We sell space toys through our own web shop, to collectors and to children of eight and over, each posted singly.
We want a battery walking toy robot with a TV screen in its head, as a middle-priced product.

1. 60,000 a year. The maker is a plastic toy moulder with a small press shop. Its moulds take one colour at a time, and assembly is by hand with screwdrivers and small presses.
2. It walks forward on table tops and hard floors with legs that visibly move, a metre in 80 seconds or less on fresh cells. Carpet is not needed.
3. A space scene moves over the screen, one round in 10 to 15 seconds, to be seen from the front and from both sides.
4. The chest lights up in four colours. The owner can choose one of three sounds, with or without walking.
5. It runs at 3 V and no more than 2 W from standard cells of any brand, for 4 hours. Cells are changed without tools, and one put in backwards does no harm.
6. It fits a carton 225 mm high, 165 wide and 120 deep inside, and weighs at most 600 g with cells.
7. The arms are posed by hand and stay put while it walks.
8. It does not topple on a 10 degree slope, in any pose or direction. It bears a 50 N push down on its head, and a 1 m drop in its carton.
9. Nothing breaks or overheats when a child holds or forces the legs.
10. Nothing a child can grip comes off at a 50 N pull. EN 71-1 and EN 62115 apply.
11. Our returns bench can change the light behind the picture with only a screwdriver.

**Design reasoning**

**Loads on a half-kilo walker**

1. I plan on 580 g with cells, or 5.7 N: the drawn pieces make about 570, and leads, sockets and the boards' parts about 10. At a tyre friction of 0.8 the feet push with at most 4.6 N before they slip. The 50 N push, if central, puts 25 N on each foot.

**Walking without lifting a foot**

2. *Shuffle, not step.* The soles are 39 mm wide at 65 mm centres, so their inner edges lie 13 mm from the middle. To lift one foot, the trunk must first shift at least that far sideways, which needs a second motion and makes it easy to tip. Driven wheels under still legs would not be walking. So both feet stay down and the legs swing in opposition. Each foot's front roller has a ratchet and pawl: pushed back it grips, pushed forward it rolls.
3. *Level feet.* A foot fixed to a leg that swings 3 degrees would lift an axle 3.2 mm over the 60 mm wheelbase. A link as long as the leg (97 mm), 14 mm in front of it, keeps foot and trunk parallel.
4. *Stride.* A 3 mm crank throw 57 mm under the leg pivot moves the ankle 3 × 97/57 = 5.1 mm each way. That is two steps of 10.2 mm a turn.

**One motor for legs and picture**

5. *Reduction.* A size 130 motor gives 0.7 mN m at 9,300 rpm. A single-start worm on 30 teeth, then 10 to 50, makes 150:1 and 62 crank turns a minute. Spur pairs of 5:1 would need four stages, and would not hold the legs when the motor is off.
6. *Torque.* Slipping feet ask 4.6 × 97/57 × 3 = 23 N mm of the crank. At 35% efficiency the motor gives 0.7 × 150 × 0.35 = 37.
7. *Forced legs.* The worm cannot be driven backwards, so a child's hand would strip teeth. A 16 N spring therefore presses the crank gear on six dogs with 35 degree flanks. It slips between about 45 and 95 N mm, depending on friction. At 95, one foot in mid swing takes 95/3 × 57/97 = 19 N, and the 10-tooth pinion sees 7.6 N, about 18 MPa. At the ends of the swing the crank lies in line with the push and the clutch cannot slip; there the crank's hub leans on the shells.
8. *Picture.* A flat display cannot follow a screen that curves back over the crown. A clear drum carries a printed film round a fixed 0.5 W bulb, which throws the scene about 1.9 times larger on a milky polypropylene screen 1.3 mm thick. Two 18:50 steps, an idler and 50:84 turn the drum at 4.8 rpm.

**Four hours from shop cells**

9. Motor 0.3 A, picture bulb 0.2, sound 0.1 and chest bulbs 0.06 make about 0.65 A, so four hours take 2.6 Ah. That is all an AA cell holds even at light load. Two D cells would add about 145 g and break the mass limit. Two C cells lie in the back, behind a snap door.
10. A reversed cell's flat end stops on ramps 0.8 mm short of its contact. With 0.3 mm of preset at both ends, the leaves would touch only cells longer than 49.4 mm, and the standard allows 48.6. More preset at the plus ends would use up the 0.8, so only the minus leaves have more, 1.8 mm, and cells down to 47.9 make contact. Resettable fuses of 1.1 A for all and 0.5 A for the motor cover stalls.
11. One slide switch feeds motor and chest lamps; the other picks the sound. Either lights the picture. No wire enters a limb. Motor and lamp leads share a plug type and polarity; every other lead has its own type.

**Limbs that stay on and stay put**

12. Both legs swing on one 4 mm steel rod through the gear frames, kept on by push nuts. A central push is worst on the back of the head, over the heel rollers: each link then pulls with 25 × 33/14 = 59 N, and each leg bears 25 + 59 = 84. At 20.5 mm from the frame, the rod sees 84 × 20.5/6.28 = 274 MPa. The ankle pin, with half the leg's load 20 mm from its seat, sees 42 × 20/2.65 = 317. A push to one side can double both, which soft heading steel does not bear, so rod and pins are of heat-treated steel that yields at 900. In the leg's ABS, which yields at about 40, a seat 5.5 mm long would see 72 and a tongue 4.4 thick 28, each up to twice that. The seat is therefore 12 mm long, and the tongue 6.5 thick: 6 × 42 × 20/(3 × 12²) = 12, and 6 × 42 × 25/(12 × 6.5²) = 12.
13. Each arm is pinched between a 15 N wave washer and a shim, both on the leg's hub. Friction holds about 44 N mm against the arm's 5. A plain tight fit would wear loose.
14. Knobs enter from below, and their 5.6 mm wings cannot pass the 4 mm slots.

**Shells**

15. The trunk splits into front and back, and the rear shell carries drive, cells and sound, so the line builds into an open tray. Walls are 1.5 mm ABS. The gear frames are acetal, because the steel shafts run in plain holes in them. Nylon pinions run on acetal gears.

**Making**

- Thirty moulded shapes, one colour to a piece. Most walls have 0.5 to 2 degrees of draft, and most edges where mould halves shut on each other lean 3. One lens mould runs in four tints.
- The rear shell needs slides for the switch deck and the door's hinge lugs; the front shell needs none.
- Contacts, pawls, speaker clamp and selector plate: stamped.
- Shafts, rod and pins: cold headed from wire, with collars as gear stops and knurls for grip. The rod and the ankle pins are of 42CrMo4, quenched and tempered after heading; the link pins are the same part, so the line cannot mix them up.
- Film: die cut and rolled. Clutch spring: coiled. Two circuit boards: etched and loaded.
- Bought: motor, 36 mm speaker, switches, bulbs, 2 × 20 axles, washers, rings, screws.

**Assembly**

1. Rear shell: rivet the contacts, stick in the ribbon that lifts the cells, fit switches, speaker and sound board.
2. Press the gears on their shafts. Lay motor, shafts and drum in the right frame, close the left, then press on cranks and rod.
3. Plug in the leads, fix the gearbox with two screws, and fit the lamp arm with one.
4. Close each foot round leg and link, screw on its sole, and fit the arm. Slide the legs on the rod.
5. Stake the lenses in the chest panel. Screw lamp board and panel to the front shell.
6. Plug the chest lamps' lead into their board, close the shells with three screws and fit the screen with two.
7. Fit push nuts, cement the shoulder caps, pin the door, test with cells.

**Check against the brief**

1. Volume and trade: suited, with headed steel, spring, boards and chrome bought in. Cost: not costed, so the middle price is open until moulds and parts are priced; thirty moulded shapes are the main expense.
2. Speed: met by calculation. Without losses, 21 mm/s, or 47 s a metre. With a full ratchet tooth (2.1 mm) and the crank pin's play (0.7 mm) lost at every step, 65 s.
3. Scene: time met on fresh cells, 12.5 s a round; a sixth less motor speed makes 15, so for run-down cells the drum needs faster gearing or the motor a steady voltage. The image reaches the front; its brightness in a lit room is to be tried. Sides missed: the film's image ends about 40 mm from the middle, so the screen's flanks only glow. An upright drum would throw it there too, though no longer onto the crown. It must be shorter to fit over the leg rod, and needs a right-angle gear pair, lower gear frames and a new lamp arm: does the buyer want that, or will the glow do? The filament is not a point, so the artwork must be bold.
4. Lights and sounds: met, with four bulbs behind four tints, and a separate selector for off and three sounds.
5. Power: 3 V met; 0.66 A makes 1.98 W, which leaves no margin on estimated currents, so the 2 W are to be tested. The 2.5 V picture bulb needs 0.5/0.2 = 2.5 ohm in series to keep to 0.2 A on 3 V; that isn't in the model yet. Four hours: to be tested. Cell change without tools: met. Reversed cell: met. Any brand: met by calculation; the contacts touch cells down to 47.9 mm, and the standard's shortest have 48.6.
6. Size: met, 202 high, 149 wide and 107 deep at full stride, arms hanging. Mass: 580 g by estimate, 20 under the limit; weigh the first samples.
7. Arms: met by calculation; wear to be tested.
8. Slope: about 12 degrees backward with both arms thrown back, from an estimated centre of mass 100 mm up; to be tested. Head push: met by calculation for rod and pins. A push to one side loads one leg more, at most twice as much: the rod then sees 548 MPa and the ankle pin 634, of the 900 at which their steel yields, and the pin's seat and the leg's tongue about 25, of the ABS's 40. These leave out the pin's press fit, and the switch deck, whose knobs stand highest and take a flat push first: both are to be worked out. The push nuts' bite and the head push are to be tested. Drop: to be tested.
9. Forced legs: met by calculation in mid swing; at the ends of the swing, and sideways, to be tested. Stall heating: to be tested, also with the clutch slipping: that takes up to 95/(150 × 0.35) = 1.8 of the motor's 3.5 mN m, which may not trip its 0.5 A fuse, so the fuse must be matched to the current measured; the picture bulb's glass runs at about 80 °C.
10. Pull and standards: to be tested.
11. Picture light: to be tested. Bulb, arm and lead come out as one after six screws (screen, front shell, arm). If the plug cannot be reached past the drum, the gearbox's two screws come out too.

Weak spots:
- The soles clear the floor by 1 mm, so a rug edge stops it.
- The clutch does not protect the picture gears. A jammed drum could put 95 × 50/18/4.5 = 59 N on the second 18-tooth pinion and strip it. The drum is closed in, so a jam is unlikely, but this stays open: the drum's drive needs a slip clutch of its own.
- The cemented caps cover the push nuts, so taking a leg off costs a cap.
- The legs' tongues are solid ABS, so they cool slowly and may sink. The feet hide most of that.

**Dark flanks**

The model below still has the lying drum. The moulds for frames, drum and lamp arm wait for the buyer's answer.

design.py (build123d, millimetres) builds the pieces and their assembly, and ends with product, the parts list, where each made piece names the folder of its shop programs. Its other words: bodies: what moves as one, the first standing still; joins: how the copies of a body hold; joints: a tree, each at 0 in the pose drawn; after: joints that move first; holds_by: the pair that keeps a setting, or hand, or load; flexible: thin and springy; loops: pins that close a linkage; couples: gears, screws, belts and cables; plucks: bent aside at the tip; rolls: how it runs on the floor; springs: their two ends; cables: drawn only; order: each copy with the way it comes from, and how far; show: about six seconds of the product at work; set: formed after fitting; comes_out: pulls right out; along: threaded on before the wire is fixed; bends: pressed aside as the other moves; limbs: a latch, tab or flap that bends as part of its piece; yearly: how many are made in a year; spec: the ratings, loads, sizes and flows of such a product; drives: what moves each axis. Part 1 of 4:

FILE: design.py
"""A battery toy that walks, lights its chest, plays sounds and runs a space scene over its screen.

The robot looks along -y, its left is +x, and the seam between its two shells is y = 0.
"""

import functools
import math

from build123d import *


# ---------------------------------------------------------------- mouldings and screws
WALL = 1.5
DRAFT = 0.75  # degrees
PIN_DRAFT = 0.55  # on bosses, ribs and core pins
SHUT_OFF = 3  # on the edges of slots and windows, where the halves of a mould shut on each other
INSIDE_R, ROOT_R = WALL / 2, 0.4  # in the hidden corners between walls, and at the roots of ribs and bosses
PLAY, SHAFT_PLAY = 0.2, 0.15  # on the diameter of a running fit: between mouldings, and of steel in a moulding
GRIP, LIGHT_GRIP = 0.07, 0.04  # of a knurled shaft under its knurl, on the diameter: in acetal or nylon, and in ABS
BIG_PILOT, BIG_CLEAR, BIG_BOSS, BIG_HEAD = 2.05, 2.9, 5.2, 5.4  # for 2.6 thread-forming screws
SMALL_PILOT, SMALL_CLEAR, SMALL_BOSS = 1.75, 2.4, 4.6  # for 2.2 thread-forming screws
SEAT, SOCKET = 1.8, 1.5  # floor under a screw's head, and the socket that pilots the mating boss
FRONT, BACK = -1, 1
LEFT, RIGHT = 1, -1
X, Y, Z = Vector(1, 0, 0), Vector(0, 1, 0), Vector(0, 0, 1)

# ---------------------------------------------------------------- axes
PIVOT_Y, PIVOT_Z = -4, 142  # leg pivots and shoulders
LEG_LENGTH = 97  # pivot to ankle
LINK_Y, LINK_Z = -18, 130  # upper pivot of the parallel links
CRANK_Z, THROW = 85, 3
DRUM_Y, DRUM_Z = -4, 167.5
FOOT_X = 32.5
TOE_AXLE_Y, HEEL_AXLE_Y, TYRE_R = -31, 29, 8
ARM_POSE = 19  # degrees by which the upper arms hang back
LEG_SWING, DOOR_SWING, CATCH_LIFT = 3.1, 180, 6.3
ANKLE_Z, LINK_FOOT_Z = PIVOT_Z - LEG_LENGTH, LINK_Z - LEG_LENGTH

# ---------------------------------------------------------------- trunk
HALF_WIDTH, BACK_Y, TRUNK_Z, SIDE_DRAFT = 45, 44.6, 64, 1
CHEST_Z, CHEST_HIGH, CHEST_Y = 111.1, 52, -38.2  # the recess for the chest panel
BROW_Z = CHEST_Z + CHEST_HIGH / 2
# height, half width at the seam, depth in front, depth behind
BELLY = [(TRUNK_Z - 1, HALF_WIDTH, 40.5, BACK_Y), (83, HALF_WIDTH, 53.5, BACK_Y), (BROW_Z + 1, HALF_WIDTH, 51.3, BACK_Y)]
HEAD = [BELLY[-1], (144.5, 45, 50.3, 44.5), (151.5, 44.9, 49, 44.1), (160, 44.3, 46.3, 43.2), (168, 43.2, 42.5, 41.2),
        (175, 41.8, 38, 37.6), (181, 40.3, 33, 32.8), (186, 38.6, 27.3, 26.5), (189.5, 36.3, 21.8, 20.2),
        (192, 31.5, 15.5, 14), (193.5, 23.5, 9.5, 8.5), (194.2, 16, 5, 4.5), (194.5, 8, 1.5, 1.5)]
CORNER, CROWN = {FRONT: 6.5, BACK: 8}, 1.5  # of the trunk's plan
OVERRUN = 3  # the trunk's bodies are built this far past the seam, then trimmed
SKIRT = [(42.8, 70), (42.8, 57.8), (41.5, 56), (38, 56), (35, 60.4), (17.4, 60.4), (14.2, 56)]  # half section
SKIRT_DEPTH, SKIRT_CORNER = {FRONT: 38.5, BACK: 41.5}, 4
EAR_X, EAR_Z, EAR_D, EAR_DEPTH = 40.6, 172.7, 24, {FRONT: 6.5, BACK: 13.5}
EAR_RIM, EAR_SINK, EAR_RIBS, EAR_PITCH = 1.4, 1.2, 7, 2.8
EAR_SCREW_X, EAR_SCREW_Z, EAR_BOSS_Y = 46.4, 173.5, 3
LUG_Z, LUG_D, LUG_DEPTH = 50, 7.5, {FRONT: 12, BACK: 8}  # screw lug under the skirt
SCREEN_EDGE_Y, SCREEN_WALL, SCREEN_GAP = -9.5, 1.3, 0.1
SCREEN_SILL = [(25, 140.6), (34.6, 151.3), (60, 151.3), (60, 210)]  # half of the screen's opening
SCREEN_SCREW_X, SCREEN_SCREW_Z, SCREEN_BOSS_Y = 35, 157.5, -21
SILL_RIBS, SILL_RIB = [(-18, -48.5), (0, -48.8), (18, -48.5)], (1.4, 4.4, 8)  # they back the screen's lower edge
SILL_LIP = 1.3, 0.5  # a lip inside each flank of the screen: its thickness at the back, and its height at the front
GATE_POCKET = 4, 0.5  # in the middle of the sill, for the stub of the screen's gate: width and depth
# Height and plan of a cheek, from the foot of its bevel round to the flank
CHEEK = [(BROW_Z, [(21.5, -50), (27, -53.2), (44, -52.2), (44.1, -42)]), (152, [(34.4, -46.8), (36.8, -49.1), (43.9, -48.6), (44, -39)])]
NOTCH_X, NOTCH_WIDE, NOTCH_HIGH = 41, 3.2, 12  # slots beside the chest panel
KEY_Z, KEY_THICK, KEY_OUT = (74, 120), 1.4, 2.5  # tongues that line the shells up
LINK_SLOT = (17.5, 35.7, 26.5)  # from and to at its closed end, and its length in the floor
LAND_Z, LAND_FALL = (62.9, 61.4), 5  # lands on the slot's inner and outer edge: heights at its closed end, degrees of fall
GUARD_Y, GUARD_Z, GUARD_THICK, GUARD_GAP, GUARD_LEAD = -10, 98, 1, 0.8, 2  # ribs that keep the links on their pegs
PACK = [(28.4, 146), (28.4, 189.5), (19, 195)]  # half section of the speaker housing
PACK_Y, PACK_DRAFT = 44, 1.5  # its deck and flanks lean in
GRILLE_Z, GRILLE_WIDE, GRILLE_HIGH, GRILLE_RIM, GRILLE_PROUD = 168.3, 46, 34, 1.8, 1.4
SLOT_COUNT, SLOT_PITCH, SLOT_HIGH, SLOT_X, SLOT_LONG, SLOT_SINK = 8, 4, 1.6, 9.3, 13.4, 0.4
BAY_HALF, BAY_Z, BAY_HIGH, BAY_FLOOR_Y = 27, 105.6, 58.6, 16.5  # takes two IEC R14 (C) cells
CELL_D, CELL_LONG, CELL_PIP, CELL_X, CELL_Y = 26.2, 50, (7, 1.5), 13.4, 30.8  # IEC R14 at its largest
CRADLE_PITCH, CRADLE_THICK = 28, 1.3
GUIDE_X, GUIDE_THICK, GUIDE_Y, GUIDE_PLAY = 4.7, 1.5, 37.5, 0.4  # ramps beside the contacts; they end at this y
SIGN, SIGN_Z, SIGN_PROUD = (5, 1), 9.2, 0.3  # plus and minus on the bay's floor
RIBBON_WIDE, RIBBON_THICK, RIBBON_TAIL, RIBBON_FOLD = 10, 0.2, 12, 0.36
HINGE_Y, HINGE_Z, HINGE_X, HINGE_LUG, HINGE_R = 46.7, 140.3, 22.5, 5.5, 2.5
HINGE_PIN, HINGE_PIN_LONG, HINGE_GRIP = 1.6, 9, 0.02  # its knurl holds it; more grip would crack the lug
CATCH_Z, CATCH_WIDE, CATCH_THICK, CATCH_ROOT_Y, CATCH_BARB = 69, 7, 1.4, 33, 1.3
POCKET_HALF, POCKET_Z = 5.5, (66, 74.2)  # lets the catch spring

# ---------------------------------------------------------------- door
DOOR_HALF, DOOR_TOP, DOOR_BOTTOM, DOOR_NECK, KNUCKLE_R, KNUCKLE_BORE = 28.5, 136, 72.5, 17.2, 1.9, 4.8
DOOR_PANEL, DOOR_PAD, DOOR_PITCH, DOOR_PANELS_Z = (10, 18.5), (6, 14.5), (12.4, 22), 110.3
LATCH = [(12.6, 86), (15, 81), (9, 64.8)]  # half outline
LATCH_THICK, LATCH_RIBS_Z, LATCH_WINDOW = 2.5, (76.6, 79.8, 83), (7.6, 3.8)
LATCH_RAMP, NAIL, NAIL_DEEP = 2, (12, 1.5), (1.3, 0.5)  # lead-in for the barb; a recess for a nail, in door and shell
LATCH_Y = HINGE_Y - KNUCKLE_R + LATCH_THICK

# ---------------------------------------------------------------- chest
PANEL_HALF, PANEL_HIGH, PANEL_DEEP, PANEL_FLANGE = 37.3, 51.4, 13.3, 40.2
PANEL_SCREW_X, PANEL_RELIEF = 33.8, 0.6  # a chamfer behind its flange clears the round corners of the recess
TUBE_X, TUBE_COUNT, TUBE_PITCH, TUBE_D = 35.8, 10, 5.1, 4.8
BEAD_X, BEAD_COUNT, BEAD_PITCH, BEAD_R = 31.5, 11, 4, 1.15
BEADS = [(-16, 21), (-16, 18.7), (-16, 6.2), (-16, 0), (-16, -20), (0, 21), (0, 18.3), (0, 15.5), (0, 0),
         (0, -18.8), (0, -21.6), (16, 21), (16, 18.2), (16, 15.4), (16, -14), (16, -16.7), (16, -19.4)]
SMALL_BEADS, SMALL_BEAD_R = [(2.5, 5.6), (4.1, 5.6), (3.3, 4.2), (1.3, -5.3), (3, -5.3)], 0.7
# Ridges of the pipework: from, to, width, height
PIPES = [((-16, -5), (-16, -10.5), 2, 1.4), ((0, 13), (0, 11), 1.6, 1), ((0, 8), (0, 2.4), 1.8, 1.5), ((-3.2, 5.2), (-0.4, 5.2), 1.4, 1),
         ((-1.5, -3.4), (2.2, -3.4), 1.6, 2.2), ((-1, -4), (-1, -14.5), 1.8, 2.6), ((-1.4, -15.5), (1.6, -15.5), 1.6, 3),
         ((1.2, -10), (1.2, -12), 2, 1.6), ((16, 13), (16, 10), 2, 1.2), ((16.4, 5), (19, 5), 1.8, 1.8),
         ((15.6, 4.2), (16.6, -3), 2.6, 3), ((13, -5.2), (15.4, -5.2), 2, 2), ((16, -9), (16, -11.4), 1.8, 1.2)]
POSTS = [((0.4, -13.6), 1.8, 5.5), ((-16, -4.2), 3, 2.6), ((16, 9.6), 2.4, 2)]  # place, diameter, height
# A fin and a sloping lever: middle, width and length of the base and of the top; height
FINS = [(((-16, 12.8), 3, 8.6), ((-16, 13), 1.6, 4), 6), (((-16, -14.2), 3.2, 6.6), ((-16, -16.4), 2.2, 1.2), 5)]
RAIL_LONG, RAIL_WIDE, RAIL_HIGH = 65, 1.1, 0.8
LENS_PITCH, LENS_COUNT, LENS_STEP, LENS_WIDE, LENS_HIGH, LENS_D, LENS_PROUD, LENS_WALL = 16, 4, 15.3, 10, 16.8, 9.2, 5, 1.2
LENS_BEVELS = 2, 0.9  # along the sides and across the ends
LENS_FLANGE = LENS_WIDE + 2.4, 2 * LENS_STEP + LENS_HIGH + 0.2
LENS_EARS, LENS_EAR_R, STAKE_D, STAKE_HEAD = [(6.4, 4.8), (-6.4, -4.8)], 1.9, 1.6, (2.6, 0.5)
LENS_X = [(k - (LENS_COUNT - 1) / 2) * LENS_PITCH for k in range(LENS_COUNT)]

# ---------------------------------------------------------------- legs: y and z from the pivot, x from the inner face
LEG_X, LEG_THICK, LEG_PAD, LEG_TOP_R, LEG_RING_R = 45.7, 8.5, 10.5, 17.5, 16
LEG_MID = -PIVOT_Y  # the lower part is even about the seam
LEG_KINK, LEG_END = (26.5, -37), (21, -86.5)  # half width, height
PAD_TOP = [(30, -68.5), (12.5, -61.5)]
DIMPLE_Y, DIMPLE_Z, DIMPLE_D, DIMPLE_DEEP = 14.8, -73.2, 7.3, 1.8
LEDGE_Y, LEDGE_Z, LEDGE_WIDE, LEDGE_OUT = 16, -51.5, 8, 11
HUB_D, HUB_END, THRUST = 9.6, 17.3, 0.65  # the arm's seat, and the boss that bears on the shell
SPIGOT_D, SPIGOT_LONG, RING_D = 8, 3, 13  # on the hub's end, for a shim and a push-on ring
SHIM_D, SHIM_THICK = 14, 0.5  # DIN 988
# A wave washer presses the arm on the shim with 15 N. Both sit on the leg's hub, so neither shell nor rod bears that force,
# and both faces rub for the leg: 44 N mm at a friction of 0.25 hold the arm's 5
WAVE_WASHER_OD = 12.6  # outer diameter
WAVE_WASHER_ID = 10  # inner diameter
WAVE_WASHER_T = 0.2  # sheet thickness
WAVE_WASHER_HIGH = 0.8  # working height, as drawn
TONGUE, TONGUE_X, ANKLE_R = (-4.5, 9.5), (-1.9, 2.5), 4.5
TONGUE_DEEP, TONGUE_ROOT = 4, 5  # the tongue reaches further in below the trunk, and further out above the foot
RIB_COUNT, RIB_LONG, RIB_THICK = 3, 20, 1.3  # over the tongue
CRANK_PIN, CRANK_DISC, CRANK_HUB, CRANK_THICK, CRANK_X, CRANK_SEAT, CRANK_FLAT = 4, 10.4, 6.2, 1.8, 45.4, 6, 1
CRANK_HOLE = CRANK_HUB + 0.5  # in the shells, which catch the hub before a forced leg can bend the crankshaft
RACE_X, RACE_WIDE, RACE_LONG, BUTTRESS = 2.2, CRANK_PIN + 0.4, 2 * THROW + CRANK_PIN + 1.6, 5  # the crank pin's race in the leg
WELL_X = LEG_X + HUB_END  # the floor of the arm's well, on which the shim lies
NUT_X = WELL_X + SPIGOT_LONG + PLAY  # a push nut on the rod keeps the leg on, and leaves it free
ROD_D, ROD_LONG, ROD_COLLAR, NUT_D, NUT_HIGH, NUT_THICK = 4, 138, 6, 9, 0.9, 0.25
LINK_R, LINK_THICK, LINK_DEEP, LINK_STEP_Z, LINK_PEG, LINK_X, LINK_SEAT = 3.8, 5, 17, 65, 4.4, 35, 5

# ---------------------------------------------------------------- arms: x from the inner face
ARM_X, ARM_THICK, ARM_R, ARM_LENGTH, ARM_ROOF, ELBOW = 57, 13.7, 14.5, 32.5, 1.8, 60
DISC_D, DISC_MOAT, DISC_PROUD, DISC_RIBS, DISC_PITCH, DISC_HOLE = 17.2, 19.2, 1.2, 8, 2.1, 3.8
WELL_D, WELL_FLAT, CAP_SKIRT = 15.8, 7.3, 3.6  # the upper disc is a cap over the rod's push nut
CHANNEL_WIDE, CHANNEL_DEEP, WEDGE_BASE, WEDGE_TOP, WEDGE_HIGH = 10.5, 0.6, (9, 12.6), (6, 6), 3.6
HAND_OFFSET = 4  # the forearm's middle runs under the elbow
HAND_OUT = 2  # and stands this far out from the upper arm
WRIST, WRIST_DROP = (0, 21, 25, 6.3), 1.5  # from, to, width, thickness; and how far it lies off the hand's middle
WRIST_RIB, WRIST_RIB_PITCH = 1.1, 8
CUFF = (20.5, 33.5, 33.5, 15.6)
HAND = (32, 55.8, 31, 14)
KNUCKLE_AT, FINGERTIP_THICK, FINGER_WIDE, CREASE, HAND_BLEND = 39.5, 9.5, 10, 0.55, 0.8

# ---------------------------------------------------------------- feet: y from the seam, z from the floor
FOOT_HALF, FOOT_TOP = 22.5, 51.5
INSTEP, TOE, HEEL, HEEL_TOP = (-25.5, FOOT_TOP), (-51.5, 14), (42.5, 12.5), (23.5, FOOT_TOP)
FOOT_HEM = [(30, 2.2), (2, 7), (-30, 2.2)]
TOE_RIBS, TOE_RIB_PITCH, TOE_RIB_HIGH, TOE_RIB_END, TOE_RIB_PROUD = 4, 2.3, 1.7, -29.5, 0.5
BLOCK = [(-44.2, 24.5), (-42.7, 37.5), (-33.8, 49.3), (-27, 49.5)]  # on the instep
BLOCK_HALF = (14, 7)  # at its base and its top
STUDS, STUD_END = [(-39.3, 36.2), (-35.4, 41.4), (-31.5, 46.4)], 15.3
DIAL, DIAL_D, DIAL_MOAT, DIAL_FACE, DIAL_PROUD, DIAL_NOTCHES = (1, 34.5), 20, 24, 14, 2.5, 20
DIAL_TIER = 21.6, 1.5  # the lower of its two notched rings
BADGE_Y, BADGE_Z, BADGE_HIGH = (12, 38), 15, 10.4
VENTS, VENT, VENT_PROUD = [(22.3, 45), (22.3, 41.5)], (5.5, 1.6), 0.8
HEEL_BARS, HEEL_BAR_PITCH, HEEL_BAR, HEEL_BAR_PROUD = 4, 8.8, (14.2, 7), 0.8
FOOT_PIN, FOOT_PIN_LONG, FOOT_BOSS_X, ANKLE_BOSS = 3, 40, 16, 9.5
SOLE_Z, SOLE_FLOOR, SOLE_TOP = 1, 4.3, 13.8
SOLE_BOTTOM_PLAN, SOLE_TOP_PLAN = (19.6, -44, 42), (20.6, -49.3, 43.4)  # half width, toe, heel
HEEL_CORNER = [(20.2, 42.7, 7.5), (16.8, 42, SOLE_Z), (19.6, 35, SOLE_Z)]  # the facet on each rear corner
RIDGE_HALF, RIDGE_Y, RIDGE_TOP_Y = 8.6, (-48, 43.7), (-49.6, 44.6)
SOLE_SCREW_X, SOLE_SCREW_Y, SOLE_LUG_Z, SOLE_LUG_HIGH = 13, -3, 7.6, 6
KEEPER_HALF, KEEPER_Y, KEEPER_TONGUE = 15.8, (-41.6, 39.8), 5.5
TYRE_WIDE, TYRE_BORE, TYRE_STRETCH, TYRE_RIBS = 7, 12, 0.6, 30
RATCHET_R, RATCHET_DEEP, RATCHET_TEETH, RATCHET_WIDE = 6.4, 0.8, 24, 3
AXLE_D, AXLE_LONG, WELL_HALF = 2, 20, 6.8
# The pawl is a strut that buckles at 40 N, 240 N mm on the roller; the tyre slips long before
PAWL_THICK, PAWL_WIDE, PAWL_NOSE, PAWL_LEGS, PAWL_BEND, PAWL_RADIUS, PAWL_HOLES = 0.3, 2.6, 6, (10.5, 35), 3, 1.2, (2, 7)
PAWL_BASE, PAWL_PEG, PAWL_AT = 6, 1.5, 30  # its width behind the nose, its peg, and the degrees behind the ratchet's top at which it rests
PAWL_GAP = 0.6  # between its nose and the tyre
FORK_Y, FORK_Z, FORK_WIDE, FORK_THICK, FORK_LEAD = -19.5, (12.5, 15.5), 9.4, 1.3, 0.5  # guides the pawl; its notch's floor and its top

# ---------------------------------------------------------------- gearbox
MODULE, BACKLASH = 0.5, 0.06  # taken off each tooth
CLOSER = 0.05  # the smallest pinion stands this much nearer its gear, so that its mesh outlasts the bearings' play
WHEEL_TEETH, WHEEL_PINION_TEETH, WHEEL_PINION_SHIFT, GEAR_TEETH, PINION_TEETH, DRUM_TEETH = 30, 10, 0.3, 50, 18, 84
GEAR_WIDE, GEAR_HUB_D, GEAR_HUB_LONG, PINION_WIDE, WHEEL_PINION_WIDE = 3, 7, 6, 6, 6
WORM_PITCH_D, WORM_LONG, WORM_BORE, WORM_SEAT = 5, 10, 1.95, 6.6
WORM_LEAD = math.pi * MODULE
SHAFT_D, WORM_SHAFT_D, SHAFT_LONG, CRANKSHAFT_LONG, END_PLAY = 3, 2, 57, 90, 0.5
COLLAR_THICK, SHAFT_COLLAR, WORM_SHAFT_COLLAR, CRANKSHAFT_MIDDLE = 1, 4.6, 3.2, 4  # the shoulders on which the gears stop
# The slip clutch: a spring presses the crank gear onto the dogs of a hub with 16 N. It rides over them at 95 N mm,
# eight times what walking asks, with 18 MPa in the teeth of the smallest pinion.
DOG_COUNT, DOG_HIGH, DOG_ANGLE, DOG_FROM, CLUTCH_D, CLUTCH_THICK = 6, 0.7, 35, 3, 10.4, 2.2
SPRING_WIRE, SPRING_D, SPRING_COILS, SPRING_FREE = 0.7, 6, 15, 43
FRAME_X, BEARING_X, BEARING_D = 29.6, 25.5, 6  # outer face of a frame, inner face of its bearings
FRAME_INSIDE = FRAME_X - WALL
# Sleeves in the right frame hold the shafts' free ends within 1.1 mm, and funnels in the left one catch them within 1.4
SLEEVE_X, WHEEL_BEARING_X, FUNNEL, WIDE_FUNNEL, FUNNEL_X, FUNNEL_BOSS = 13.5, 21.8, 1, 1.5, 20.2, 7.4
FRAME_BACK, FRAME_RIM_Z, FRAME_BOSS_X, FRAME_PAD = 14.8, 143, -12, 0.45
FRAME = [(-33.5, 66), (FRAME_BACK, 66), (FRAME_BACK, 162), (9, 175), (-15, 175), (-33.5, 140)]
FRAME_POSTS, MOTOR_POST = [(-24, 73), (7.5, 141.5)], (-23.5, 119)
FRAME_TABS = [(FRAME_BACK, 96.5), (12.4, 131)]  # back face and height; the supply's leads pass behind the upper one
FRAME_TAB_THICK, FRAME_TAB_HIGH = 2, 7
MOTOR_X, MOTOR_Y, MOTOR_Z = -14, -23.5, 100.8  # the can's front; the shaft points down
MOTOR_D, MOTOR_FLATS, MOTOR_LONG, MOTOR_SHAFT, MOTOR_SHAFT_LONG = 20.1, 15.1, 25, 2, 9  # size 130
MOTOR_BOSS, MOTOR_CAP_BOSS, MOTOR_TAG = (6.15, 1.6), (10, 2.3), (4.5, 5.5, 3)  # the can's boss, the end cap's, and its tags
IDLER_X, CRANK_GEAR_X, CRANK_PINION_X = BEARING_X - 0.3, -20.5, 19.7  # the gears' backs
STEP_GEAR_X = IDLER_X - GEAR_HUB_LONG - COLLAR_THICK
SPRING_LONG = CRANK_PINION_X - PINION_WIDE - CRANK_GEAR_X - GEAR_HUB_LONG
DRUM_D, DRUM_WALL, DRUM_CORNER, DRUM_X, DRUM_STUB = 45, 1.1, 0.6, (-27.8, 21.8), 6
DRUM_RING, DRUM_RING_HIGH, AIR_HOLE_D, AIR_HOLE_AT = DRUM_D - 2 * DRUM_WALL - 2 * PLAY, 3, 8, 12
FILM_THICK, FILM_WIDE, FILM_ARC = 0.2, 42, 358
FILM_R = DRUM_D / 2 - DRUM_WALL - (DRUM_X[1] - DRUM_X[0]) * math.tan(math.radians(PIN_DRAFT)) - FILM_THICK
LAMP_Y, LAMP_SCREW, LAMP_TUBE, LAMP_TUBE_LONG, LAMP_FLANGE, LAMP_SLIT = -6, -8.5, 8.4, 23.5, 10, 1.4
BULB_D, BULB_LONG, BULB_SEAT, BULB_LEAD = 5.6, 14, 4, 3

# ---------------------------------------------------------------- electrics
WALK_SWITCH = dict(x=-7.3, y=22, screws=17, long=11, ways=2, step=3)  # fixing centres, body length, positions, travel of one
SELECTOR = dict(x=7.3, y=25, screws=21, long=14, ways=4, step=2)
SWITCH_WIDE, SWITCH_HIGH, SWITCH_EAR, SWITCH_TAG, LEVER, LEVER_HIGH = 5.6, 5, 0.8, 2.5, 1.6, 8
SWITCH_SCREW, SWITCH_CLEAR, SWITCH_COLLAR = 1.6, 1.9, (2.8, 1.6)  # M1.6, in a drawn collar of each ear
KNOB = 3.7, 4.4, 7.5  # width, length, height over the deck
KNOB_WINGS, DECK_PAD, DECK_PAD_WIDE = (5.6, 1), 1.2, (3.3, 4)  # wings under the deck keep each knob in; a pad makes room for them
PLATE_WIDE, PLATE_THICK, PLATE_RADIUS, PLATE_LEGS, PLATE_BEND, PLATE_SLOT_R = 6.5, 0.5, 0.5, (3.7, 0.6, 14.4), 60, 0.3  # foot, riser, top
# The speaker lies behind the grille
SPEAKER_D = 36  # outside diameter
SPEAKER_H = 5.5  # depth over all
SPEAKER_RIM = 2.4  # width of the gasket on the rim
SPEAKER_RIM_H = 0.7  # gasket thickness
SPEAKER_TRAY = 3  # basket depth, rim to floor
SPEAKER_FLOOR = 29  # diameter of the basket's floor
SPEAKER_CUP = 16  # magnet cup diameter
SPEAKER_VENT = 3  # vents in the floor
SPEAKER_FLANGE, SPEAKER_OPEN, SPEAKER_Y = SPEAKER_RIM_H + 0.5, 31.2, 37.9
SPEAKER_PADS = (SPEAKER_CUP * 0.1, -(SPEAKER_FLOOR + SPEAKER_CUP) / 4, -SPEAKER_TRAY - 1.3)
CLAMP_THICK, CLAMP_D, CLAMP_EAR, CLAMP_SCREW_X, CLAMP_NIP = 0.6, 35.8, 6, 21.6, 0.15  # its bosses are short by the nip
BOARD_THICK = 1.6
SOUND_BOARD, SOUND_BOARD_Z, SOUND_BOARD_Y, SOUND_HOLES = (57, 30), 154.5, 29.5, [(-20.5, -2.5), (20.5, -2.5)]
LAMP_BOARD, LAMP_BOARD_STAND, LAMP_HOLES = (70, 14), 3.5, [(-LENS_PITCH, 0), (LENS_PITCH, 0)]
LAMP_SOCKET_X, LAMP_WINDOW = 31.5, (8, 8.5)  # a socket on the lamp board's back looks through the chest's wall
CONTACT_THICK, CONTACT_WIDE, CONTACT_RADIUS, CONTACT_LEGS, CONTACT_BENDS = 0.25, 7, 1, (8, 12.6, 6.2), (104, -39)
CONTACT_BAR, CONTACT_PRESS, RIVET_AT, RIVET_HOLE = 6, 1.8, 2.8, 2.1  # DIN 7340 2 x 0.3 x 3
CONTACT_BACK = 1.5  # the plus leaves stand this much further out, clear of a reversed cell; the press is that of the minus leaves
CONTACT_GIVE = 6.8  # degrees by which a cell leans a minus leaf back, as drawn; CONTACT_BENDS are those of the free leaf
TAG_WIDE, TAG_LEGS, TAG_EYE, TAG_EYE_AT, TAG_SLOT = 3, (0.5, 5), 1.2, 4.5, (3.4, 1.6)  # solder tag, through the bay's floor
# JST top-entry sockets, in a row along the sound board's lower edge: x, series, pins. Only motor and lamps share a plug,
# and all three have plus on pin 1 and ground on pin 2; every other lead has a plug of its own kind
SOCKETS = {"motor": (-24.3, "PH", 2), "screen lamp": (-17.2, "PH", 2), "supply": (-9.3, "XH", 2), "walk switch": (-0.4, "PH", 3),
           "speaker": (7, "ZH", 2), "selector": (15.3, "PH", 4), "chest lamps": (24.4, "PH", 2)}
SOCKET_PITCH, SOCKET_HIGH = {"ZH": 1.5, "PH": 2, "XH": 2.5}, {"ZH": 4.5, "PH": 6, "XH": 7}
SOCKET_ROW, WIRE_D, WIRE_BEND, WIRE_PITCH = -10.5, 1, 3.6, 1.3
WIRE_Z, SHELF_Z = 132.6, 139  # at which leads run back beside or through the gearbox, and lie over the cell bay
BOW_Y, RISER_Y, RISER_Z = 15.6, 23, (158, 171)  # leads bow forward out of their plugs, and rise behind the drum
LOOP_X, LOOP_Y, LOOP_Z, BULB_LOOP = (33, 40.5), -28, 102, (-35.5, 178)  # service loops beside the gearbox


# ================================================================ drawing helpers
def tan(degrees):
    return math.tan(math.radians(degrees))


def polar(radius, degrees, centre=(0, 0)):
    return centre[0] + radius * math.cos(math.radians(degrees)), centre[1] + radius * math.sin(math.radians(degrees))


def bearing(start, end):
    return math.degrees(math.atan2(end[1] - start[1], end[0] - start[0]))


def both_sides(half, about=0):
    return [(about + u, v) for u, v in half] + [(about - u, v) for u, v in reversed(half)]


def facing(way, y=0):
    """An upright plane at y that looks forward or back; its second coordinate is the height."""
    return Plane((0, y, 0), x_dir=(-way, 0, 0), z_dir=(0, way, 0))


def flank(x=0):
    """An upright plane at x that looks to the robot's left; its coordinates are y and z."""
    return Plane.YZ.offset(x)


def level(z=0):
    return Plane.XY.offset(z)


def outline(plane, points, radius=0, inset=0):
    with BuildSketch(plane) as sketch:
        Polygon(*points, align=None)
        if inset:
            offset(amount=-inset, kind=Kind.INTERSECTION)
        if radius:
            fillet(sketch.vertices(), radius)
    return sketch.sketch


def oblong(plane, at, wide, high, radius=0):
    corners = [(at[0] + u * wide / 2, at[1] + v * high / 2) for u, v in ((-1, -1), (1, -1), (1, 1), (-1, 1))]
    return outline(plane, corners, radius)


def stadium(plane, start, end, wide):
    with BuildSketch(plane) as sketch:
        with Locations(((start[0] + end[0]) / 2, (start[1] + end[1]) / 2)):
            SlotCenterToCenter(math.dist(start, end), wide, rotation=bearing(start, end))
    return sketch.sketch


def peg(start, way, length, d, draft=0, mode=Mode.ADD):
    """A round boss on the piece in hand, d across at its start; it narrows by the draft."""
    with Locations(Plane(start, z_dir=way)):
        standing = dict(align=(Align.CENTER, Align.CENTER, Align.MIN), mode=mode)
        if draft:
            Cone(d / 2, d / 2 - length * tan(draft), length, **standing)
        else:
            Cylinder(d / 2, length, **standing)


def bore(start, way, depth, d, draft=0, lead=0):
    """A cored hole in the piece in hand, with a lead-in at its mouth."""
    peg(start, way, depth, d, draft, Mode.SUBTRACT)
    if lead:
        peg(start, way, 1.5 * lead, d + 2 * lead, 45, Mode.SUBTRACT)


def pilot(start, way, depth, d):
    """A deep hole for a thread-forming screw; it has the pilot's size where the thread grips."""
    bore(start, way, depth, d + 0.08, PIN_DRAFT, lead=0.25)


def edges_in(shape, plane):
    """Those of its edges that lie in that plane."""
    return shape.edges().filter_by(lambda edge: all(abs((edge @ t - plane.origin).dot(plane.z_dir)) < 0.01 for t in (0, 0.5, 1)))


def spare_ribs(room, ribs, rim=None):
    """Takes ribs out of the room in hand, with a radius at their roots; the room's open rim stays sharp."""
    add(ribs, mode=Mode.SUBTRACT)
    fillet(room.edges(Select.NEW) - (edges_in(room, rim) if rim else []), ROOT_R)


def gear_outline(plane, teeth, shift=0, backlash=BACKLASH):
    """Involute teeth of 20 degrees, the first on the plane's first axis."""
    pitch = MODULE * teeth / 2
    base, root, tip = pitch * math.cos(math.radians(20)), pitch - (1.25 - shift) * MODULE, pitch + (1 + shift) * MODULE
    thick = MODULE * (math.pi / 2 + 2 * shift * tan(20)) - backlash

    def half_angle(radius):
        roll = math.acos(min(base / radius, 1))
        return math.degrees(thick / 2 / pitch + tan(20) - math.radians(20) - math.tan(roll) + roll)

    radii = (root, (root + tip) / 2, tip)
    with BuildSketch(plane) as sketch:
        with BuildLine():
            for k in range(teeth):
                at = 360 * k / teeth
                rising, falling = ([polar(r, at + way * half_angle(r)) for r in radii] for way in (-1, 1))
                ThreePointArc(*rising)
                Line(rising[-1], falling[-1])
                ThreePointArc(*falling)
                Line(falling[0], polar(root, at + 360 / teeth - half_angle(root)))
        make_face()
    return sketch.sketch


def strip_section(plane, thick, radius, legs, bends):
    """The edge view of a bent strip, whose first leg lies on the plane's first axis."""
    with BuildSketch(plane) as sketch:
        with BuildLine():
            leg = Line((0, thick / 2), (legs[0], thick / 2))
            for length, angle in zip(legs[1:], bends):
                arc = JernArc(leg @ 1, leg % 1, radius + thick / 2, angle)
                leg = Line(arc @ 1, arc @ 1 + (arc % 1) * length)
        trace(line_width=thick)
    return sketch.sketch


def meshing(first, first_gap, second, second_gap, way):
    """The place that is first_gap from one centre and second_gap from another."""
    span = math.dist(first, second)
    opening = math.degrees(math.acos((first_gap ** 2 + span ** 2 - second_gap ** 2) / (2 * first_gap * span)))
    return polar(first_gap, bearing(first, second) + way * opening, first)


def phase(driver_at, driver_teeth, driver_phase, at, teeth):
    """The angle of a gear's first tooth when it lies in mesh with its driver."""
    line = bearing(driver_at, at)
    return line + 180 + 180 / teeth + (line - driver_phase) * driver_teeth / teeth


def centres(teeth, other_teeth, shift=0):
    return MODULE * ((teeth + other_teeth) / 2 + shift)


# ---------------------------------------------------------------- places worked out from the sizes (y, z)
CRANK_AT, DRUM_AT = (0, CRANK_Z), (DRUM_Y, DRUM_Z)
WHEEL_Y = MOTOR_Y + WORM_PITCH_D / 2 + centres(WHEEL_TEETH, 0)
WHEEL_AT = WHEEL_Y, CRANK_Z + math.sqrt((centres(WHEEL_PINION_TEETH, GEAR_TEETH, WHEEL_PINION_SHIFT) - CLOSER) ** 2 - WHEEL_Y ** 2)
STEP_AT = polar(centres(PINION_TEETH, GEAR_TEETH), 92, CRANK_AT)
UPPER_AT = meshing(DRUM_AT, centres(DRUM_TEETH, GEAR_TEETH), (PIVOT_Y, PIVOT_Z), 16, -1)  # passes in front of the cross rod
LOWER_AT = meshing(STEP_AT, centres(PINION_TEETH, GEAR_TEETH), UPPER_AT, centres(GEAR_TEETH, GEAR_TEETH), -1)
# the collar of each shaft: diameter, x at which it starts, length
WORM_SHAFT_STOP, GEAR_SHAFT_STOP = (WORM_SHAFT_COLLAR, MOTOR_X + GEAR_WIDE / 2, COLLAR_THICK), (SHAFT_COLLAR, STEP_GEAR_X, COLLAR_THICK)
CRANKSHAFT_STOP, ROD_STOP = (CRANKSHAFT_MIDDLE, CRANK_GEAR_X, GEAR_HUB_LONG + SPRING_LONG), (ROD_COLLAR, LINK_X, COLLAR_THICK + 0.2)
DECK = Plane((0, -OVERRUN, PACK[-1][1]), x_dir=X, z_dir=(0, tan(PACK_DRAFT), 1)).shift_origin((0, 0, PACK[-1][1] - OVERRUN * tan(PACK_DRAFT)))
CATCH_ROOT_Z = CATCH_Z + (LATCH_Y + 0.1 - CATCH_ROOT_Y) * tan(SHUT_OFF)  # the catch's underside falls from here to its barb
# the crest of a contact's leaf, from the free end of its foot
CONTACT_CREST = (CONTACT_LEGS[0] + polar(CONTACT_RADIUS + CONTACT_THICK / 2, CONTACT_BENDS[0] - 90)[0]
                 + polar(CONTACT_LEGS[1], CONTACT_BENDS[0])[0]
                 + polar(CONTACT_RADIUS + CONTACT_THICK / 2, CONTACT_BENDS[0] - 90)[0] - CONTACT_RADIUS - CONTACT_THICK)
CONTACT_FROM = CELL_LONG / 2 - CONTACT_PRESS - CONTACT_CREST  # middle of the bay to the free end of a contact's foot
TAG_AT = TAG_LEGS[0] + CONTACT_RADIUS + CONTACT_THICK / 2  # from the free end of a contact's foot
RIVETS = [(side * CELL_X, BAY_Z + end * (CONTACT_FROM + RIVET_AT + CONTACT_BACK * (end == side == LEFT))) for end in (1, -1) for side in (LEFT, RIGHT)]
PAWL_TIP = polar(RATCHET_R - RATCHET_DEEP, 90 - PAWL_AT, (TOE_AXLE_Y, TYRE_R))
PAWL_RUN = polar(PAWL_LEGS[1], PAWL_BEND, polar(PAWL_RADIUS, PAWL_BEND - 90, (PAWL_LEGS[0], PAWL_RADIUS)))
PAWL_Y, PAWL_Z = PAWL_TIP[0] + PAWL_THICK / 2 + PAWL_RUN[0], PAWL_TIP[1] + PAWL_RUN[1]  # the end of its root
PAWL_X = TYRE_WIDE / 2 + PAWL_GAP + PAWL_WIDE / 2
SWITCH_UNDER = WALL + DECK_PAD  # from the deck down to a switch
KNOB_UNDER = SWITCH_UNDER - PLAY / 2
PLATE_RISE = (2 * PLATE_RADIUS + PLATE_THICK) * (1 - polar(1, PLATE_BEND)[0]) + polar(PLATE_LEGS[1], PLATE_BEND)[1]
PLATE_HALF = PLATE_LEGS[0] + polar(2 * PLATE_RADIUS + PLATE_THICK, PLATE_BEND)[1] + polar(PLATE_LEGS[1], PLATE_BEND)[0] + PLATE_LEGS[2] / 2


# ================================================================ trunk
def plan(z, half, depth, way, inset, corner=None, crown=CROWN):
    """A level section of the trunk, from just past the seam to its front or back."""
    crown = min(crown, depth / 8) if way == FRONT else 0
    start, edge = OVERRUN + inset, depth - crown
    inner, outer = half + start * tan(SIDE_DRAFT), half - edge * tan(SIDE_DRAFT)
    with BuildSketch(level(z)) as section:
        with BuildLine():
            Polyline((-outer, way * edge), (-inner, -way * start), (inner, -way * start), (outer, way * edge))
            if crown:
                ThreePointArc((outer, way * edge), (0, way * depth), (-outer, way * edge))
            else:
                Line((outer, way * edge), (-outer, way * edge))
        make_face()
        fillet([v for v in section.vertices() if way * v.Y > 0], min((corner or CORNER[way]) - inset, 0.7 * edge))
    return section.sketch


@functools.cache
def head(way, inset=0):
    """The front or back of the head; with an inset, the room inside a wall of that thickness."""
    column = 2 if way == FRONT else 3
    low, high, deep = HEAD[0][0], HEAD[-1][0] - HEAD[0][0], HEAD[0][column]
    with BuildPart() as body:
        loft([plan(row[0] - inset * (row[0] - low) / high, row[1] - inset, row[column] * (1 - inset / deep), way, inset) for row in HEAD])
    return body.part


def chest_recess(inset=0):
    reach, half = 20, CHEST_HIGH / 2 + inset
    mouth = half + reach * tan(DRAFT)
    points = [(CHEST_Y + inset, CHEST_Z - half), (CHEST_Y + inset, CHEST_Z + half), (CHEST_Y - reach, CHEST_Z + mouth), (CHEST_Y - reach, CHEST_Z - mouth)]
    with BuildPart() as recess:
        extrude(outline(flank(), points), 2 * HALF_WIDTH, both=True)
        fillet(recess.edges().filter_by(Axis.X).group_by(Axis.Y)[-1], INSIDE_R + inset)
    return recess.part


def back_recess(half, z, high, floor, inset=0):
    """The bay for the cells, or under it the pocket of the door's catch."""
    mouth = BACK_Y + 2
    grow = 2 * (inset + (mouth - floor) * tan(DRAFT))
    with BuildPart() as recess:
        extrude(oblong(level(), (0, z), 2 * half + grow, high + grow + 0.4 * inset), mouth - floor + inset, taper=DRAFT)
        fillet(recess.edges() - edges_in(recess, level()), INSIDE_R + inset)
    return facing(FRONT, mouth) * recess.part


def speaker_housing(inset):
    with BuildPart() as housing:
        extrude(outline(facing(BACK, -OVERRUN), both_sides(PACK), inset=inset), OVERRUN + PACK_Y - inset, taper=PACK_DRAFT)
        if inset == WALL:
            fillet([e for e in housing.edges() if e.center().Y > 0], INSIDE_R)
    return housing.part


def screen_opening(inset=0, draft=DRAFT):
    with BuildPart() as opening:
        sill = outline(facing(BACK, SCREEN_EDGE_Y - 50), both_sides(SCREEN_SILL), inset=inset - 10 * tan(draft))
        extrude(sill, 50, taper=draft)
    return opening.part


@functools.cache
def trunk(way, inset=0):
    """The solid form of a shell; with an inset, the room inside it, whose corners are round."""
    column, start = (2 if way == FRONT else 3), facing(way, -way * (OVERRUN + inset))
    floor, rounded = Plane((0, 0, TRUNK_Z + inset - 0.3), z_dir=(0, -way * tan(DRAFT), 1)), inset == WALL
    with BuildPart() as skirt:
        extrude(outline(start, both_sides(SKIRT), inset=inset), BACK_Y + OVERRUN, taper=DRAFT)
        if way == BACK and not inset:  # the roofs of the two tunnels behind the links
            fillet([e for e in skirt.edges() if e.length > BACK_Y and 0 < e.center().Z - SKIRT[4][1] < 1], INSIDE_R)
        extrude(plan(0, SKIRT[0][0] - inset - 0.2, SKIRT_DEPTH[way] - inset, way, inset, SKIRT_CORNER, 0), CRANK_Z, mode=Mode.INTERSECT)
        if rounded:
            end = edges_in(skirt, facing(way, way * (SKIRT_DEPTH[way] - inset)))
            fillet([e for e in end if e.center().Z < TRUNK_Z and abs(e.center().X) < SKIRT[4][0]], INSIDE_R)
    with BuildPart() as ear:
        sink = EAR_SINK if inset and way == FRONT else 0
        peg((0, -way * OVERRUN, EAR_Z), way * Y, OVERRUN + EAR_DEPTH[way] - inset - sink, EAR_D - 2 * inset, DRAFT)
        if rounded:
            fillet(ear.edges().sort_by(Axis((0, 0, 0), way * Y))[-1], INSIDE_R)
    with BuildPart() as body:
        loft([plan(row[0], row[1] - inset, row[column] - inset * (1.15 if row is BELLY[0] and way == FRONT else 1), way, inset) for row in BELLY], ruled=True)
        split(bisect_by=floor)
        if rounded:
            fillet([e for e in edges_in(body, floor) if way * e.center().Y > 0], INSIDE_R)
        add(head(way, inset))
        if way == FRONT:
            add(chest_recess(inset), mode=Mode.SUBTRACT)
            if rounded:
                fillet([e for e in edges_in(body, facing(way, CHEST_Y + inset)) if e.bounding_box().size.Z > 1], INSIDE_R)
        else:
            add(back_recess(BAY_HALF, BAY_Z, BAY_HIGH, BAY_FLOOR_Y, inset) if inset else cell_bay(), mode=Mode.SUBTRACT)
            if rounded:
                fillet(edges_in(body, facing(way, BACK_Y - inset)).sort_by_distance((BAY_HALF, BACK_Y, BAY_Z))[0], INSIDE_R)
            add(speaker_housing(inset))
        add(skirt.part)
        with Locations(*[(side * EAR_X, 0, 0) for side in (LEFT, RIGHT)]):
            add(ear.part)
        if way == BACK:
            add(back_recess(POCKET_HALF, sum(POCKET_Z) / 2, POCKET_Z[1] - POCKET_Z[0], CATCH_ROOT_Y, inset), mode=Mode.SUBTRACT)
    return body.part


def seam_openings():
    """What is cut into the front shell from its seam: slots for the links, notches for the cross rod. Both widen toward the seam."""
    inner, outer, long = LINK_SLOT
    lands = [(inner - WALL, TRUNK_Z), (inner - WALL, LAND_Z[0]), (outer + WALL, LAND_Z[1]), (outer + WALL, TRUNK_Z)]
    rod, flare = (ROD_D + PLAY) / 2, 2 * -PIVOT_Y * tan(SHUT_OFF)
    with BuildPart() as cuts:
        for side in (LEFT, RIGHT):
            extrude(oblong(facing(BACK, -long), (-side * (inner + outer) / 2, SKIRT[4][1] + 1), outer - inner, 6), long + 1, taper=-SHUT_OFF)
            extrude(outline(facing(BACK, -long), [(side * x, z) for x, z in lands]), long + 1, taper=-LAND_FALL)
            with BuildSketch(flank(side * HALF_WIDTH)):
                with Locations((PIVOT_Y, PIVOT_Z)):
                    Circle(rod)
                    Polygon((0, -rod), (-2 * PIVOT_Y, -rod - flare), (-2 * PIVOT_Y, rod + flare), (0, rod), align=None)
            extrude(amount=3, both=True)
    return cuts.part


def crank_holes():
    bore((-2 * HALF_WIDTH, 0, CRANK_Z), X, 4 * HALF_WIDTH, CRANK_HOLE)


def screw_lug(way):
    """Half of the lug that hangs under the skirt, on a keel."""
    peg((0, 0, LUG_Z), way * Y, LUG_DEPTH[way], LUG_D, DRAFT)
    extrude(oblong(facing(way), (0, SKIRT[-1][1] - 1), 2.4, 3.8), LUG_DEPTH[way] - 0.2, taper=DRAFT)


def screen_window():
    """The screen's opening in the front shell, less the places of the lips and ribs on its sill, whose tops rise toward the back."""
    with BuildPart() as behind_sill:
        add(head(FRONT, WALL))
        add(screen_opening(SILL_LIP[1], SHUT_OFF), mode=Mode.SUBTRACT)
    with BuildPart() as window:
        add(screen_opening())
        extrude(oblong(facing(BACK, -BELLY[-1][2]), (0, SCREEN_SILL[0][1]), GATE_POCKET[0], 2 * GATE_POCKET[1]), 2 * WALL, taper=SHUT_OFF)
        add(behind_sill.part, mode=Mode.SUBTRACT)
        for x, y in SILL_RIBS:
            extrude(oblong(facing(BACK, y), (x, SCREEN_SILL[0][1]), SILL_RIB[0] + 1, SILL_RIB[1] + 0.6), -y, taper=-SHUT_OFF, mode=Mode.SUBTRACT)
    return window.part


def cheeks():
    """Two bevelled buttresses that stand proud of the screen's lower corners."""
    with BuildPart() as pair:
        for z, corners in CHEEK:
            with BuildSketch(level(z)) as section:
                Polygon(*corners, align=None)
                fillet(section.vertices().sort_by_distance(corners[2])[0], CORNER[FRONT])
        loft(ruled=True)
        mirror(about=Plane.YZ)
        add(chest_recess(), mode=Mode.SUBTRACT)
    return pair.part

def link_guards():
    """A rib outside each link keeps its eye on the peg; a bevel steers the link in as the shell closes"""
    end, inner = facing(FRONT, GUARD_Y), LINK_X + GUARD_GAP
    with BuildPart() as guards:
        extrude(oblong(end, ((inner + HALF_WIDTH) / 2, GUARD_Z), HALF_WIDTH - inner, GUARD_THICK), GUARD_Y - CHEST_Y, taper=-PIN_DRAFT)
        chamfer(edges_in(guards, end).sort_by(Axis.X)[0], GUARD_LEAD)
        mirror(about=Plane.YZ)
    return guards.part


def make_front_shell():
    ear_face, key_x = -EAR_DEPTH[FRONT], HALF_WIDTH - WALL - 0.1 - KEY_THICK / 2
    keys = [(side, z) for side in (LEFT, RIGHT) for z in KEY_Z]
    with BuildPart() as room:
        add(trunk(FRONT, WALL))
        spare_ribs(room, link_guards())
        for side, z in keys:  # ribs along the side walls
            extrude(oblong(facing(FRONT), (side * (key_x + 0.5), z), KEY_THICK + 1, KEY_THICK), 60, taper=-PIN_DRAFT, mode=Mode.SUBTRACT)
        for side in (LEFT, RIGHT):  # lips inside the screen's flanks
            lip = oblong(facing(FRONT, SCREEN_EDGE_Y + WALL), (side * (HALF_WIDTH - WALL), SCREEN_SILL[1][1] + 1), 2 * SILL_LIP[0], 4.4)
            extrude(lip, 45, taper=-PIN_DRAFT, mode=Mode.SUBTRACT)
    with BuildPart() as shell:
        add(trunk(FRONT))
        add(cheeks())
        add(room.part, mode=Mode.SUBTRACT)
        split(bisect_by=facing(FRONT))
        for side, z in keys:  # the ribs end in tongues that enter the rear shell
            extrude(oblong(facing(BACK), (side * key_x, z), KEY_THICK, KEY_THICK), KEY_OUT, taper=4)
        for x, y in SILL_RIBS:  # ribs behind the screen's lower edge
            extrude(oblong(facing(BACK, y - WALL), (x, SCREEN_SILL[0][1]), *SILL_RIB[:2]), SILL_RIB[2], taper=DRAFT)
        add(screen_window(), mode=Mode.SUBTRACT)
        add(seam_openings(), mode=Mode.SUBTRACT)
        crank_holes()
        screw_lug(FRONT)
        pilot((0, 0, LUG_Z), -Y, LUG_DEPTH[FRONT] - WALL, BIG_PILOT)
        for side in (LEFT, RIGHT):
            # the ear's sunk face, with its ribs
            with BuildSketch(facing(FRONT, ear_face)) as sunk:
                with Locations((side * EAR_X, EAR_Z)):
                    Circle(EAR_D / 2 - EAR_RIM)
                    with GridLocations(0, EAR_PITCH, 1, EAR_RIBS):
                        Rectangle(EAR_D, 1, mode=Mode.SUBTRACT)
                Polygon(*both_sides([(half + 0.3, z) for z, half, *_ in HEAD[3:8]]), align=None, mode=Mode.SUBTRACT)
            extrude(sunk.sketch, -EAR_SINK, mode=Mode.SUBTRACT)
            # screw boss in the ear
            floor = ear_face + EAR_SINK + WALL - 0.1
            peg((side * EAR_SCREW_X, floor, EAR_SCREW_Z), Y, EAR_BOSS_Y - floor, BIG_BOSS + 0.1, PIN_DRAFT)
            pilot((side * EAR_SCREW_X, EAR_BOSS_Y, EAR_SCREW_Z), -Y, EAR_BOSS_Y - floor, BIG_PILOT)
            # the chest recess: side slot, and a hole for the panel's screw
            extrude(oblong(facing(BACK, CHEST_Y), (side * NOTCH_X, CHEST_Z), NOTCH_WIDE, NOTCH_HIGH), WALL + INSIDE_R, mode=Mode.SUBTRACT)
            bore((side * PANEL_SCREW_X, CHEST_Y, CHEST_Z), Y, WALL, SMALL_CLEAR)
        # bosses of the lamp board, and the window for its socket
        for x, z in LAMP_HOLES:
            peg((x, CHEST_Y, CHEST_Z + LENS_STEP + z), -Y, LAMP_BOARD_STAND, SMALL_BOSS, DRAFT)
            bore((x, CHEST_Y - LAMP_BOARD_STAND, CHEST_Z + LENS_STEP + z), Y, LAMP_BOARD_STAND + WALL, SMALL_PILOT, lead=0.25)
        extrude(oblong(facing(FRONT, CHEST_Y + WALL), (LAMP_SOCKET_X + 0.5, CHEST_Z + LENS_STEP), *LAMP_WINDOW, 1), WALL, mode=Mode.SUBTRACT)
    return shell.part


def on_deck(switch, along=0, up=0):
    return DECK * Pos(switch["x"], switch["y"] + along, up)


def travel(switch):
    return switch["step"] * (switch["ways"] - 1)


def lever_slot(switch):
    return KNOB[0] + 1.5 * PLAY, KNOB[1] + 1.5 * PLAY + travel(switch)


def deck_openings(reach):
    """Lever slots and screw holes of both switches, from under the deck to that height above it."""
    with BuildPart() as openings:
        for switch in (WALK_SWITCH, SELECTOR):
            with BuildSketch(level(on_deck(switch).position.Z - SWITCH_UNDER - 0.5)):
                with Locations((switch["x"], switch["y"])):
                    Rectangle(*lever_slot(switch))
                    with GridLocations(0, switch["screws"], 1, 2):
                        Circle(SWITCH_CLEAR / 2)
            extrude(amount=SWITCH_UNDER + 0.5 + reach)
    return openings.part


def grille_frame(inset):
    wide, high = GRILLE_WIDE / 2, GRILLE_HIGH / 2
    half = [(wide - 5.5, -high), (wide, 3.3 - high), (wide, high - 3.3), (wide - 5.5, high)]
    return outline(facing(BACK, PACK_Y - 0.4), [(u, GRILLE_Z + v) for u, v in both_sides(half)], inset=inset)


def grille_slots():
    with BuildPart() as slots:
        with BuildSketch(facing(BACK, PACK_Y - WALL)):
            with Locations((0, GRILLE_Z)):
                with GridLocations(2 * SLOT_X, SLOT_PITCH, 2, SLOT_COUNT):
                    Rectangle(SLOT_LONG, SLOT_HIGH)
        extrude(amount=WALL + 0.05)
    return slots.part


def door_catch():
    root, tip, under = CATCH_ROOT_Y - 0.5, LATCH_Y + 1.9, CATCH_ROOT_Z + 0.5 * tan(SHUT_OFF)
    hook = [(root, under), (LATCH_Y + 0.1, CATCH_Z), (LATCH_Y + 0.1, CATCH_Z - CATCH_BARB), (LATCH_Y + 0.5, CATCH_Z - CATCH_BARB),
            (tip, CATCH_Z + 0.4), (tip, CATCH_Z + CATCH_THICK - 0.1), (root, under + CATCH_THICK)]
    with BuildPart() as catch:
        extrude(outline(flank(), hook), CATCH_WIDE, both=True)
        extrude(oblong(facing(BACK, root), (0, CATCH_Z), CATCH_WIDE + 0.2, 10), tip - root, taper=DRAFT, mode=Mode.INTERSECT)
    return catch.part


def under_catch():
    """The room behind the catch's barb; it widens toward a window in the pocket's floor"""
    barb, high = LATCH_Y + 0.1, CATCH_BARB + 0.1
    with BuildPart() as room:
        extrude(oblong(facing(FRONT, barb), (0, CATCH_Z - high / 2), CATCH_WIDE, high), barb - CATCH_ROOT_Y + 2 * WALL, taper=-SHUT_OFF)
    return room.part


def cell_cradles():
    """Two ribs across the bay"""
    with BuildPart() as cradles:
        for end in (1, -1):
            rib = oblong(level(), (0, BAY_Z + end * CRADLE_PITCH / 2), 2 * BAY_HALF + 1, CRADLE_THICK)
            extrude(rib, CELL_Y - 4 - BAY_FLOOR_Y, taper=PIN_DRAFT)
    return facing(BACK, BAY_FLOOR_Y) * cradles.part


def cell_guides():
    """A ramp on each side of each leaf steers the cell past the leaf's tip, and keeps the contact from turning"""
    wall, deep = BAY_HIGH / 2 + 1, BACK_Y - BAY_FLOOR_Y
    with BuildPart() as guides:
        for side, end in [(side, end) for side in (LEFT, RIGHT) for end in (1, -1)]:
            face, middle = CELL_LONG / 2 + GUIDE_PLAY - (CELL_PIP[1] if end == side else 0), -side * CELL_X
            for x in (middle - GUIDE_X, middle + GUIDE_X):
                extrude(oblong(level(), (x, BAY_Z + end * (face + wall) / 2), GUIDE_THICK, wall - face), deep - 0.5, taper=PIN_DRAFT)
            ramp = [(face, GUIDE_Y - BAY_FLOOR_Y), (wall - 0.5, deep - 0.5), (wall - 0.5, deep), (face, deep)]
            extrude(outline(flank(middle), [(BAY_Z + end * along, up) for along, up in ramp]), 2 * GUIDE_X, both=True, mode=Mode.SUBTRACT)
    return facing(BACK, BAY_FLOOR_Y) * guides.part


def cell_bay():
    """The room for the cells, with a seat for each in the cradles."""
    with BuildPart() as bay:
        add(back_recess(BAY_HALF, BAY_Z, BAY_HIGH, BAY_FLOOR_Y))
        spare_ribs(bay, cell_guides())
        spare_ribs(bay, cell_cradles())
        for side in (LEFT, RIGHT):
            peg((side * CELL_X, CELL_Y, BAY_Z - CRADLE_PITCH / 2 - WALL), Z, CRADLE_PITCH + 2 * WALL, CELL_D + PLAY)
    return bay.part
